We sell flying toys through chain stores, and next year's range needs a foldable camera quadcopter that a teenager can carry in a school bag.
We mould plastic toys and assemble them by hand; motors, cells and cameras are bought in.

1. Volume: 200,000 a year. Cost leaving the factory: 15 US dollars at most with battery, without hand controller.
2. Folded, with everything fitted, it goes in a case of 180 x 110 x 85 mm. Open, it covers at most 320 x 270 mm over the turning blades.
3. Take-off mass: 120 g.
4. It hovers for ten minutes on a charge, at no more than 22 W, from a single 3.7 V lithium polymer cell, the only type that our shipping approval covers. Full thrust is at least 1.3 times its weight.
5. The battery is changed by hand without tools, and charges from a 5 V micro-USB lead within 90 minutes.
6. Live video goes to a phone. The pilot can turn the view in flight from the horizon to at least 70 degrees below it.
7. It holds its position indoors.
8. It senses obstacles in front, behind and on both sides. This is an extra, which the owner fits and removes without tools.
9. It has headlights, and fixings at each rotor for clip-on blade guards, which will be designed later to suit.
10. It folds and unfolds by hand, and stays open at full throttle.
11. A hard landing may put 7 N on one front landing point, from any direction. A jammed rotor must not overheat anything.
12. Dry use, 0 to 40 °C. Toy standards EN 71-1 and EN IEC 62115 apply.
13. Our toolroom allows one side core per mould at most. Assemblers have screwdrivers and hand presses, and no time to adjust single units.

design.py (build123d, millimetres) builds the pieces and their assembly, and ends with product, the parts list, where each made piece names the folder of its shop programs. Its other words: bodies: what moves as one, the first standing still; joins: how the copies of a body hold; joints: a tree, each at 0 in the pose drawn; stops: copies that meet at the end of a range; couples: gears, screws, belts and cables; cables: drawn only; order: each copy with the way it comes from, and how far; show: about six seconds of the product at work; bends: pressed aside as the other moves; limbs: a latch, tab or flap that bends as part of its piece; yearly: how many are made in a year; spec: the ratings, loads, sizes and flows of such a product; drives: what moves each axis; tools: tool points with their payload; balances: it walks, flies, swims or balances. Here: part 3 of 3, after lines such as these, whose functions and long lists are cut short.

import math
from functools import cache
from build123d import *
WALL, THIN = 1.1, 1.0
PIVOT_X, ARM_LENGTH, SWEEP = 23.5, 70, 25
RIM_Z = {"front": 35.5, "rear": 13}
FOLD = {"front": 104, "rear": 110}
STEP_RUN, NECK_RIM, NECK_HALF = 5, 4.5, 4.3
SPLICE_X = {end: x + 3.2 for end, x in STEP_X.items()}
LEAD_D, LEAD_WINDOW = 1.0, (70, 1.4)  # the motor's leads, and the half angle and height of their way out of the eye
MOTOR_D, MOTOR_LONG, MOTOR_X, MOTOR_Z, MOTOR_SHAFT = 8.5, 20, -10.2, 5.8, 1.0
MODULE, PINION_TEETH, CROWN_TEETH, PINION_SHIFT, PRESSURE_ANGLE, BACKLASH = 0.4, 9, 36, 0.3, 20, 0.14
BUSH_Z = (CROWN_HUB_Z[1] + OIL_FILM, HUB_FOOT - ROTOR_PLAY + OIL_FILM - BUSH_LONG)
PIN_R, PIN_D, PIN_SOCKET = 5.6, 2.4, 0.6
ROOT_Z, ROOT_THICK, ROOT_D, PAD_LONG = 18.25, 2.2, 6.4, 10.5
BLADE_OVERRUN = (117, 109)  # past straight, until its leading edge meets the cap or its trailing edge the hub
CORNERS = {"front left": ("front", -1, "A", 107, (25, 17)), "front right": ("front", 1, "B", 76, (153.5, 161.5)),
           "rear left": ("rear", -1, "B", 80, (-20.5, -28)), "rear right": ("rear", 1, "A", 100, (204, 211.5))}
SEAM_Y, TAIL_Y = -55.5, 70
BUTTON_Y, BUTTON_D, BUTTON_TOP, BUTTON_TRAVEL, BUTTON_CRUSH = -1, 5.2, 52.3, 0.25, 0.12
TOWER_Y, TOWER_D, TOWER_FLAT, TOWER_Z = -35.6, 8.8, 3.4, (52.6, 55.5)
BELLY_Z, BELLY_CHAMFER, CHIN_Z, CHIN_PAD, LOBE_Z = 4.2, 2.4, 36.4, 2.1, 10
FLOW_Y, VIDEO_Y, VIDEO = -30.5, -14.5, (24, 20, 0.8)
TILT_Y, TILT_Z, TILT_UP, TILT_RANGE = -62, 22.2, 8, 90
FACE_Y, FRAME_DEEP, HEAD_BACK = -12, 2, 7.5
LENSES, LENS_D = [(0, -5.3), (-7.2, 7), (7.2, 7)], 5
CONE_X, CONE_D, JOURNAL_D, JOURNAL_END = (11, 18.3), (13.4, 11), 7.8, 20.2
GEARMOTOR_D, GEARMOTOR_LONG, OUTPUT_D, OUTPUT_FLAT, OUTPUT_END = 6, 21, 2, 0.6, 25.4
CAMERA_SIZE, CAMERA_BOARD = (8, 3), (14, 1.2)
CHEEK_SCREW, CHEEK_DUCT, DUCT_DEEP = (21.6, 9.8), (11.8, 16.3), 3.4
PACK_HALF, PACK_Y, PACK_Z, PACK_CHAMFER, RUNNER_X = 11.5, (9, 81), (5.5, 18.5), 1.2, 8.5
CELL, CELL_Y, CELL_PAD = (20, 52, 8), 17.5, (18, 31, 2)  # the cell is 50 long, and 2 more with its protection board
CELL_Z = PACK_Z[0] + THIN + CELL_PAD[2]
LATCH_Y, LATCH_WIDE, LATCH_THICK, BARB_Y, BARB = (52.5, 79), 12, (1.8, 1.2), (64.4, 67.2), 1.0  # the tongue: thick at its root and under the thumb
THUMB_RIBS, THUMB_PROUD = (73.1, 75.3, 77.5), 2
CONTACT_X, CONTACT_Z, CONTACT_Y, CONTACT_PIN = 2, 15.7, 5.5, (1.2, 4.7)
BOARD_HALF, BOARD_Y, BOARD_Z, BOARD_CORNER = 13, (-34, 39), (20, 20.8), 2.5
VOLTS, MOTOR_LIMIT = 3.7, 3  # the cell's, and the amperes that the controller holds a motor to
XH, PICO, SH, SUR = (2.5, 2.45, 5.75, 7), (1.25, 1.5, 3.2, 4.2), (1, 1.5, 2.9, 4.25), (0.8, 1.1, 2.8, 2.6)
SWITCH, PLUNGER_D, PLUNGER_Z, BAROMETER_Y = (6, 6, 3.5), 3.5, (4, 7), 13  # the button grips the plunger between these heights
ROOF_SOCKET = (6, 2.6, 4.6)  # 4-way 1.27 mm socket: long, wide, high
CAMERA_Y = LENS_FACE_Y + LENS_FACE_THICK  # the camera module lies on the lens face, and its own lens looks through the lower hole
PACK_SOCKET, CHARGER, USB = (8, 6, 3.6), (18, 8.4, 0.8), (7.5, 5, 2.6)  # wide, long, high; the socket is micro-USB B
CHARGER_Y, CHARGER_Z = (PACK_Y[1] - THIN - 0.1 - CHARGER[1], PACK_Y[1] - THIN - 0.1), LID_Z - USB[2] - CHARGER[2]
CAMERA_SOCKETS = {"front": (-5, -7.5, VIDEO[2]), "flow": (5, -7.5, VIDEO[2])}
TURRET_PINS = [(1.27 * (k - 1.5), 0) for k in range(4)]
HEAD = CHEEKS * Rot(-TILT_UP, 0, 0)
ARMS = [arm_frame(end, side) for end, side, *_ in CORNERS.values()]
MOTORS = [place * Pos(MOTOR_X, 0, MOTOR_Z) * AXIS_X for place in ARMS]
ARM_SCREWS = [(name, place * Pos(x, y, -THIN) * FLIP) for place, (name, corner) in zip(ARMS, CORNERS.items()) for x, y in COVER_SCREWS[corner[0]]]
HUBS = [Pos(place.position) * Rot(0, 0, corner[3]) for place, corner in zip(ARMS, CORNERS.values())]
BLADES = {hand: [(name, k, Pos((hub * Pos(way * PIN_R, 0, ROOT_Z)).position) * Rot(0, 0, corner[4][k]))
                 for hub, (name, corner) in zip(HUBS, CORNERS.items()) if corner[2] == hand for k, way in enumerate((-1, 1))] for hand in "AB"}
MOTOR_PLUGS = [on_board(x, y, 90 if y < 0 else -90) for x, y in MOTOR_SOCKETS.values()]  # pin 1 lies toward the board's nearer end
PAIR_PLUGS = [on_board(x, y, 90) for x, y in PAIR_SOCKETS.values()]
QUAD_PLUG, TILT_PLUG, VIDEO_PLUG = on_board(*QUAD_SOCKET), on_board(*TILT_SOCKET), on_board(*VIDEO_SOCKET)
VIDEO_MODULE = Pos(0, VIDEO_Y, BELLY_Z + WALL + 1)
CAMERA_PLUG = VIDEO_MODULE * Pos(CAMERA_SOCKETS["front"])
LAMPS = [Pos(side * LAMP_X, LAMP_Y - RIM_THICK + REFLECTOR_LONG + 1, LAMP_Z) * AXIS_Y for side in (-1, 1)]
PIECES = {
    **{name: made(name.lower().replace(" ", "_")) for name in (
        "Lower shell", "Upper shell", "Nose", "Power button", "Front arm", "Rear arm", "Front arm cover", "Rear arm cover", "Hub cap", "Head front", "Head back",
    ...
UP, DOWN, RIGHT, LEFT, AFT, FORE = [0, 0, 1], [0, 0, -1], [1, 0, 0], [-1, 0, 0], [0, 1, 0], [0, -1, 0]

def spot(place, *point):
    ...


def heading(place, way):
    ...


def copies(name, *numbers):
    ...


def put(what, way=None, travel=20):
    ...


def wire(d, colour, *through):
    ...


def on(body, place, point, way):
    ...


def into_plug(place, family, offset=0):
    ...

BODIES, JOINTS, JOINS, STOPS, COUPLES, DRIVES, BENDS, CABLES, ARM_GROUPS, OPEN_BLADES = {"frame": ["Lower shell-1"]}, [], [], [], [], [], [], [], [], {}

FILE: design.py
for k, (corner, (end, side, hand, hub_bearing, blade_bearings)) in enumerate(CORNERS.items()):
    n, place = k + 1, ARMS[k]
    channel, lid = f"{end.title()} arm-{k % 2 + 1}", f"{end.title()} arm cover-{k % 2 + 1}"
    screws, bushes = [f"Arm screw-{i + 1}" for i, (name, _) in enumerate(ARM_SCREWS) if name == corner], copies("Bush", 2 * k + 1, 2 * k + 2)
    blades = [f"Blade {hand}-{i + 1}" for i, blade in enumerate(BLADES[hand]) if blade[0] == corner]
    limb, spinner, armature = f"{corner} arm", f"{corner} rotor", f"{corner} motor"
    BODIES |= {limb: [channel, lid, *screws, *bushes, f"Motor-{n}"], armature: [f"Motor pinion-{n}"],
               spinner: [f"{name}-{n}" for name in ("Rotor shaft", "Crown gear", "Hub", "Hub cap", "Hub screw")]}
    JOINTS += [{"name": f"{corner} fold", "type": "hinge", "on": "frame", "moves": limb, "at": spot(place, -ARM_LENGTH, 0, NECK_RIM), "axis": [0, 0, side if end == "front" else -side],
                "range": [0, FOLD[end]], "holds_by": [f"Detent-{n}", channel],
                **({"lifted": True, "after": {corner.replace("front", "rear") + " fold": FOLD["rear"]}} if end == "front" else {})},
               {"name": spinner, "type": "hinge", "on": limb, "moves": spinner, "at": spot(place, 0, 0, BUSH_Z[1]), "axis": UP},
               {"name": armature, "type": "hinge", "on": limb, "moves": armature, "at": spot(MOTORS[k], 0, 0, 0), "axis": heading(place, RIGHT)}]
    for i, way in enumerate((-1, 1)):
        name, swing = f"{corner} blade {i + 1}", (hub_bearing + (0 if way > 0 else 180) - blade_bearings[i] + 180) % 360 - 180
        BODIES[name], OPEN_BLADES[name] = [blades[i]], abs(swing)
        JOINTS.append({"name": name, "type": "hinge", "on": spinner, "moves": name, "at": spot(HUBS[k], way * PIN_R, 0, ROOT_Z), "axis": UP if swing > 0 else DOWN,
                       "range": [0, abs(swing) + BLADE_OVERRUN[(i == 0) == (end == "front")]], "holds_by": "load"})
    STOPS += [{"joint": f"{corner} fold", "at": at, "between": [channel, "Lower shell-1"]} for at in (0, FOLD[end])]
    BENDS.append([f"Detent-{n}", channel])
    COUPLES.append({"follows": armature, "drive": spinner, "ratio": -CROWN_TEETH / PINION_TEETH, "between": [f"Motor pinion-{n}", f"Crown gear-{n}"]})
    # 0.64 mN m an ampere, 4 to 1 at 85 per cent, 0.18 A idle: rated is 2.2 A, and peak the board's limit of 3 A. A rotor takes 3.6 mN m for 34 g at 7,200 rpm: 1.8 A in the hover.
    # With 0.075 ohm in leads, fuse, switch and shunt and 0.04 in the pack, full throttle on a cell at 3.7 V gives 50 g at 8,700 rpm and 2.6 A.
    DRIVES.append({"joint": spinner, "by": [f"Motor-{n}", f"Motor pinion-{n}"], "rated": 0.0042, "peak": 0.006, "speed": 50000, "brake": False})
    JOINS += [*([part, channel, "press"] for part in bushes), [f"Motor-{n}", channel, "press"], [f"Crown gear-{n}", f"Rotor shaft-{n}", "press"], [f"Hub-{n}", f"Rotor shaft-{n}", "press"],
              [f"Motor socket-{n}", "Flight board-1", "solder"], [f"Motor fuse-{n}", "Flight board-1", "solder"], [f"Motor plug-{n}", f"Motor socket-{n}", "press"]]
    # A motor with red and blue leads turns clockwise, seen from its shaft, and drives its rotor anticlockwise; one with white and black leads is the other hand.
    for lead, colour in zip((-side, side), ("red", "blue") if hand == "A" else ("white", "black")):
        gap, level = 0.55 * lead * side, NECK_RIM + LEAD_WINDOW[1] / 2  # the two lie side by side on the cover, and pass under the detent
        run = [on(limb, place, point, LEFT) for point in ((MOTOR_X - MOTOR_LONG, 2 * lead, 7), (SPLICE_X[end], 2.3 * lead, 7), (SPLICE_X[end] - 9, 1.4 * lead, 7), (1 - ARM_LENGTH, 0.55 * lead, level))]
        z = RIM_Z[end] + level
        if end == "front":  # a slack loop, which leaves the eye where its window is open at both ends of the fold
            bends = [((15.6, -36 + gap, z), (-1, -0.1, 0)), ((11 + gap, -32, z - 0.3), AFT), ((11 + gap, -21, z - 2.5), (-0.1, 0.9, -0.4))]
        else:
            bends = [((19, 34.7 + gap, z), LEFT), ((14.5 - gap, 30.2, z), FORE), ((14.3 - gap, 23.5, z + 2.5), (0, -0.75, 0.65)), ((14.3 - gap, 19, z + 11), UP),
                     ((12.2 - 0.5 * gap, 23 - gap, z + 15.5), (-0.5, 0.87, 0))]
        run += [("frame", [side * x, y, z], [side * way[0], *way[1:]]) for (x, y, z), way in bends]
        CABLES.append(wire(LEAD_D, colour, *run, into_plug(MOTOR_PLUGS[k], XH, lead * side)))
    # The hub is pressed on before the cover, while an anvil can back the shaft's head.
    ARM_GROUPS += [{"group": f"{corner} gear", "steps": [put(f"Rotor shaft-{n}"), put(f"Crown gear-{n}", UP)]},
                   {"group": limb, "steps": [put(channel), put(bushes[0], DOWN), put(bushes[1], UP), put([f"Motor-{n}", f"Motor pinion-{n}"], DOWN), put(f"@{corner} gear", DOWN),
                                             put(f"Hub-{n}", UP), put(lid, DOWN), put(screws, DOWN), *(put(blade, UP) for blade in blades[::-1 if end == "front" else 1]),
                                             put(f"Hub cap-{n}", UP), put(f"Hub screw-{n}", UP)]}]

BODIES |= {"camera": ["Head front-1", "Head back-1", *copies("Head screw", 1, 2), "Lens face-1", *copies("Lens", 1, 2), "Camera module-1", "Camera lens-1", "Tilt gearmotor-1"],
           "button": ["Power button-1", "Switch plunger-1"],
           "battery": ["Battery case-1", "Battery lid-1", "Cell-1", "Cell pad-1", "Battery socket-1", "Charger-1"],
           "turret": ["Turret base-1", "Turret top-1", "Turret panel-1", "Turret board-1", *copies("Turret screw", 1, 2), *copies("Infrared LED", 1, 2, 3, 4), "Infrared receiver-1", "Turret plug-1"]}
LIMBS = [{"name": "battery latch", "of": "Battery case-1", "box": [[-LATCH_WIDE / 2 - 0.4, LATCH_Y[0], PACK_Z[0] - THUMB_PROUD - 0.5], [LATCH_WIDE / 2 + 0.4, LATCH_Y[1] - 0.6, CELL_Z]],
          "at": [0, LATCH_Y[0], PACK_Z[0] + LATCH_THICK[0] / 2], "axis": RIGHT, "range": [0, 5]}]

JOINTS += [{"name": "camera tilt", "type": "hinge", "on": "frame", "moves": "camera", "at": [0, TILT_Y, TILT_Z], "axis": RIGHT, "range": [0, TILT_RANGE]},
           {"name": "button", "type": "slide", "on": "frame", "moves": "button", "at": [0, BUTTON_Y, BOARD_Z[1] + SWITCH[2]], "axis": DOWN, "range": [0, BUTTON_TRAVEL],
            "holds_by": ["Switch plunger-1", "Power switch-1"]},
           {"name": "battery", "type": "slide", "on": "frame", "moves": "battery", "at": [0, PACK_Y[1] - 20, CONTACT_Z], "axis": AFT, "range": [0, TAIL_Y + 2 - PACK_Y[0]],
            "comes_out": True, "after": {"battery latch": LIMBS[0]["range"][1]}, "holds_by": ["Battery case-1", "Lower shell-1"]},
           {"name": "turret", "type": "slide", "on": "frame", "moves": "turret", "at": [0, TOWER_Y, TOWER_Z[1]], "axis": UP, "range": [0, 4],
            "comes_out": True, "holds_by": ["Turret plug-1", "Roof socket-1"]}]
STOPS += [*({"joint": "button", "at": at, "between": ["Switch plunger-1", "Power switch-1"]} for at in (0, BUTTON_TRAVEL)),
          {"joint": "battery", "at": 0, "between": ["Battery case-1", "Lower shell-1"]}, {"joint": "turret", "at": 0, "between": ["Turret base-1", "Upper shell-1"]}]
DRIVES.append({"joint": "camera tilt", "by": ["Tilt gearmotor-1", "Tilt output shaft-1"], "rated": 0.01, "peak": 0.02, "speed": 45, "brake": False})
# What is called glue is peelable silicone at the LEDs and the charger, tape under cell, foam and modules, and cement elsewhere
JOINS += [*([f"Reflector-{n}", "Nose-1", "glue"] for n in (1, 2)), *([f"Headlight LED-{n}", f"Reflector-{n}", "glue"] for n in (1, 2)),
          *([f"Lens-{n}", "Lens face-1", "glue"] for n in (1, 2)), ["Lens face-1", "Head front-1", "glue"], *([part, "Lens face-1", "glue"] for part in ("Camera module-1", "Camera lens-1")),
          ["Tilt output shaft-1", "Right cheek-1", "press"],
          ["Turret panel-1", "Turret base-1", "glue"], ["Roof socket-1", "Upper shell-1", "glue"],
          *([part, "Turret board-1", "solder"] for part in (*copies("Infrared LED", 1, 2, 3, 4), "Infrared receiver-1", "Turret plug-1")),
          *([part, "Flight board-1", "solder"] for part in (*copies("Two-way socket", 1, 2), "Tilt socket-1", "Video socket-1", "Four-way socket-1", "Power switch-1", "Battery plug-1")),
          *([f"{kind} plug-{n}", f"{kind} socket-{n}", "press"] for kind, count in (("Two-way", 2), ("Tilt", 1), ("Video", 1), ("Four-way", 1)) for n in range(1, count + 1)),
          ["Power button-1", "Switch plunger-1", "press"], ["Camera plug-1", "Video module-1", "press"],
          ["Barometer foam-1", "Flight board-1", "glue"], ["Video module-1", "Lower shell-1", "glue"], ["Flow camera-1", "Lower shell-1", "glue"],
          *([part, "Battery case-1", "glue"] for part in ("Cell pad-1", "Charger-1")), ["Cell-1", "Cell pad-1", "glue"],
          ["Battery lid-1", "Battery case-1", "weld"]]  # ultrasonic, by the battery's supplier; the ridge that melts is left off


def out_of_head(offset, *after):
    """From the head's hollow left trunnion, up inside the cheek, and through the chin."""
    duct = TILT_Y + sum(CHEEK_DUCT) / 2 + offset
    return [on("camera", HEAD, (-17, offset, 0), LEFT), ("frame", [-22.6, TILT_Y + 4 + offset, TILT_Z + 1.5 - offset], [0, 0.9, 0.4]), ("frame", [-21.6, duct - 1.7, TILT_Z + 8.5], [0, 0.45, 0.9]),
            ("frame", [-20.8, duct, CHIN_Z], UP), ("frame", [-20.8, duct, CHIN_Z + CHIN_PAD], UP), ("frame", [-16, duct - 1.5, 42.5], RIGHT), ("frame", [-7 - offset, -42, 41], [0.3, 0.95, 0]), *after]


VIDEO_TOP, BOARD_GAP = BELLY_Z + WALL + 1 + VIDEO[2], BOARD_Y[0] - 1.5
FLOW_SOCKET = spot(VIDEO_MODULE, *CAMERA_SOCKETS["flow"])
# The front camera's lead and the video module's have four cores each, and are drawn as one
CABLES += [wire(1, "grey", on("camera", HEAD, (-CAMERA_BOARD[0] / 2, CAMERA_Y + CAMERA_SIZE[1] + 0.6, LENSES[0][1] + 3), LEFT),
                *out_of_head(0, ("frame", [-7.3, BOARD_GAP, 33], DOWN), ("frame", [-7.3, BOARD_GAP, 20], DOWN), ("frame", [-6, -28, 15.5], AFT), into_plug(CAMERA_PLUG, SUR))),
           wire(0.2, "orange", ("frame", [2, FLOW_Y + 3, BELLY_Z + WALL + CAMERA_SIZE[1]], UP), ("frame", [3.5, -24.7, 11.5], AFT), ("frame", [*FLOW_SOCKET[:2], VIDEO_TOP + 2], DOWN)),
           wire(1, "black", ("frame", [10, VIDEO_Y - 3, VIDEO_TOP], UP), ("frame", [7, -27, 15], FORE), ("frame", [7.3, BOARD_GAP, 21], UP), ("frame", [9.4, BOARD_GAP, 27.5], UP),
                ("frame", [6.2, -33.2, 31.5], [-0.8, 0.6, 0]), into_plug(VIDEO_PLUG, SH))]
# The leads from the roof lie in loops of 100 mm and more, so that their plugs are reached with the roof 60 mm up, or laid beside the body.
for k, ((x, _), colour) in enumerate(zip(TURRET_PINS, ("red", "black", "yellow", "white"))):
    loop = ((-22, 45, AFT), (9, 44, AFT), (14, 39, DOWN), (9, 34, FORE), (-14, 33.5, FORE))
    CABLES.append(wire(0.6, colour, ("frame", [x, TOWER_Y, TOWER_Z[1] - ROOF_SOCKET[2]], DOWN), *(("frame", [4.2 + 0.7 * k, y, z], way) for y, z, way in loop),
                       into_plug(QUAD_PLUG, PICO, 2 * k - 3)))
for lead, colour in ((1, "red"), (-1, "black")):
    CABLES += [wire(0.5, colour, on("camera", HEAD, (JOURNAL_END - GEARMOTOR_LONG, 0.8 * lead, 0), LEFT), *out_of_head(0.8 * lead, into_plug(TILT_PLUG, SH, -lead))),
               *(wire(0.6, colour, on("frame", LAMPS[i], (1.27 * lead * side, 0, -4), DOWN), ("frame", [side * 16, -48.6 + 0.5 * lead, 47], [-side, 0.2, 0]),
                      *(("frame", [side * (8 + 0.5 * lead), y, z], way) for y, z, way in ((-40, 47.3, AFT), (4, 45, AFT), (10, 39.5, DOWN), (4, 34, FORE), (-18, 33, FORE))),
                      into_plug(PAIR_PLUGS[i], PICO, -lead)) for i, side in enumerate((-1, 1))),
               wire(1.4, colour, ("battery", [8.4 * lead, CELL_Y, 13], FORE), ("battery", [PACK_SOCKET[0] / 2 * lead, PACK_Y[0] + 3.6, CONTACT_Z], [-lead, 0, 0.3]))]
# The cell's plus and minus, and its thermistor, pass the bulkhead's ends to the charger.
CABLES += [wire(0.6, colour, ("battery", [x, CELL_Y + CELL[1], z], AFT), ("battery", [x, CHARGER_Y[0] + y, CHARGER_Z], UP))
           for colour, x, y, z in (("red", 6.6, 1.5, 11), ("black", -6.6, 1.5, 11), ("yellow", -6.6, 3, 9.8))]

BEHIND, AHEAD = heading(HEAD, AFT), heading(HEAD, FORE)
ORDER = [*ARM_GROUPS,
         {"group": "lens face", "steps": [put("Lens face-1"), put(copies("Lens", 1, 2), AHEAD), put(["Camera module-1", "Camera lens-1"], BEHIND)]},
         {"group": "camera", "steps": [put("Head front-1"), put("@lens face", BEHIND), put(["Tilt gearmotor-1", "Tilt output shaft-1"], BEHIND), put("Head back-1", BEHIND), put(copies("Head screw", 1, 2), BEHIND),
                                       put("Left cheek plate-1", LEFT), put("Right cheek plate-1", RIGHT), put("Left cheek-1", LEFT), put("Right cheek-1", RIGHT),
                                       put("Cheek screw-1", LEFT), put("Cheek screw-2", RIGHT)]},
         {"group": "flight board", "steps": [put("Flight board-1"), put([*copies("Motor fuse", 1, 2, 3, 4), *copies("Motor socket", 1, 2, 3, 4), *copies("Two-way socket", 1, 2), "Tilt socket-1", "Video socket-1", "Four-way socket-1"], UP),
                                             put(["Power switch-1", "Switch plunger-1"], UP), put("Battery plug-1", DOWN), put("Barometer foam-1", UP), put("Power button-1", UP)]},
         {"group": "nose", "steps": [put("Nose-1"), put(copies("Reflector", 1, 2), FORE), put(copies("Headlight LED", 1, 2), AFT)]},
         {"group": "roof", "steps": [put("Upper shell-1"), put("Roof socket-1", DOWN), put("@nose", FORE), put(copies("Nose screw", 1, 2), DOWN)]},
         {"group": "turret board", "steps": [put("Turret board-1"), put([*copies("Infrared LED", 1, 2, 3, 4), "Infrared receiver-1"], UP), put("Turret plug-1", DOWN)]},
         {"group": "turret", "steps": [put("Turret base-1"), put("@turret board", UP), put("Turret top-1", UP), put(copies("Turret screw", 1, 2), DOWN), put("Turret panel-1", FORE)]},
         {"group": "battery", "steps": [put("Battery case-1"), put("Cell pad-1", UP), put(["Cell-1", "Battery socket-1", "Charger-1"], UP), put("Battery lid-1", UP)]},
         put("Lower shell-1"), put("@camera", DOWN, 45), put(copies("Chin screw", 1, 2), UP), put(["Flow camera-1", "Video module-1"], UP, 45), put("Camera plug-1", UP, 45),
         put("@flight board", UP, 35), put(copies("Board screw", 1, 2, 3, 4), UP, 35), *(put(f"@{corner} arm", UP, 45) for corner in reversed(CORNERS)), put(copies("Detent", 1, 2, 3, 4), UP, 30),
         put([*copies("Motor plug", 1, 2, 3, 4), *copies("Two-way plug", 1, 2), "Tilt plug-1", "Video plug-1", "Four-way plug-1"], UP, 30),
         put("@roof", UP, 45), put(copies("Body screw", 1, 2, 3, 4), DOWN, 45), put("@turret", UP), put("@battery", AFT, 70)]


def rotors(turns):
    return {f"{name} rotor": 360 * turns * (1 if corner[2] == "A" else -1) for name, corner in CORNERS.items()}


def folds(end, share):
    return {f"{end} {side} fold": FOLD[end] * share for side in ("left", "right")}


product = {
    "name": "K9 folding camera quadcopter", "yearly": 200000, "pieces": PIECES, "balances": True,
    "bodies": BODIES, "joints": JOINTS, "joins": JOINS, "stops": STOPS, "couples": COUPLES, "bends": BENDS, "limbs": LIMBS, "drives": DRIVES,
    "tools": [{"on": "Camera module-1", "at": spot(HEAD, 0, FACE_Y, LENSES[0][1]), "payload_kg": 0}],
    # VBAT: the cell, 3.7 V, 12.4 A at most, through its 15 A protection and the 15 A battery connector to the flight board's planes.
    #   At the rotor motors and the headlights, the red or white lead is plus and goes to pin 1, VBAT; the blue or black one goes to pin 2, which is switched.
    #   Each rotor motor: a 3 A fuse in its plus line, a low-side MOSFET with flyback diode and shunt, an XH plug, and two leads through its arm's eye. Stalled on the bare cell it would draw 9 A,
    #   so the controller reads the shunt at every pulse, holds the current to 3 A by the pulse width, and cuts all motors if one stays at that limit for 0.3 s at low duty.
    #   It brings each motor back to 2.2 A within a minute. If it fails, the fuse opens within 5 s at 6 A.
    #   Tilt gearmotor, 0.1 A: a bridge of four MOSFETs, a two-way SH plug, and two leads through the left trunnion.
    #   Headlights, 15 mA each: one MOSFET, and a resistor and two-way PicoBlade plug each. Video module, 0.25 A: a MOSFET that the controller turns on, and a four-way SH plug with its serial line;
    #   it feeds the flow camera through a flat flex, and the front camera through a USB lead whose 4.4 mm plug passes the chin's window.
    # 3.0 V: a regulator, 0.15 A at most, for controller, inertial sensor, barometer and radio, and for the turret through a four-way PicoBlade plug and the roof socket.
    # The power button enables the regulator and the controller holds it on; a second press drops it, and pull-downs at the gates stop all motors and the video module.
    "cables": CABLES,
    "order": ORDER,
    "show": [{"move": {"button": BUTTON_TRAVEL}, "seconds": 0.2}, {"light": True, "move": {"button": 0}, "seconds": 0.2},
             {"move": OPEN_BLADES, "seconds": 0.6},
             {"move": {**rotors(3), "camera tilt": TILT_RANGE}, "seconds": 1.6, "steady": True}, {"move": {**rotors(6), "camera tilt": 0}, "seconds": 1.6, "steady": True},
             {"move": dict.fromkeys(OPEN_BLADES, 0), "seconds": 0.5}, {"move": folds("rear", 1), "seconds": 0.7}, {"move": folds("front", 1), "seconds": 0.7},
             {"move": folds("front", 0), "seconds": 0.5}, {"move": folds("rear", 0), "seconds": 0.5}],
    "spec": {"grams": 120, "volts": VOLTS, "watts": 22, "run_hours": 0.17, "size": [None, 157, None]},
}
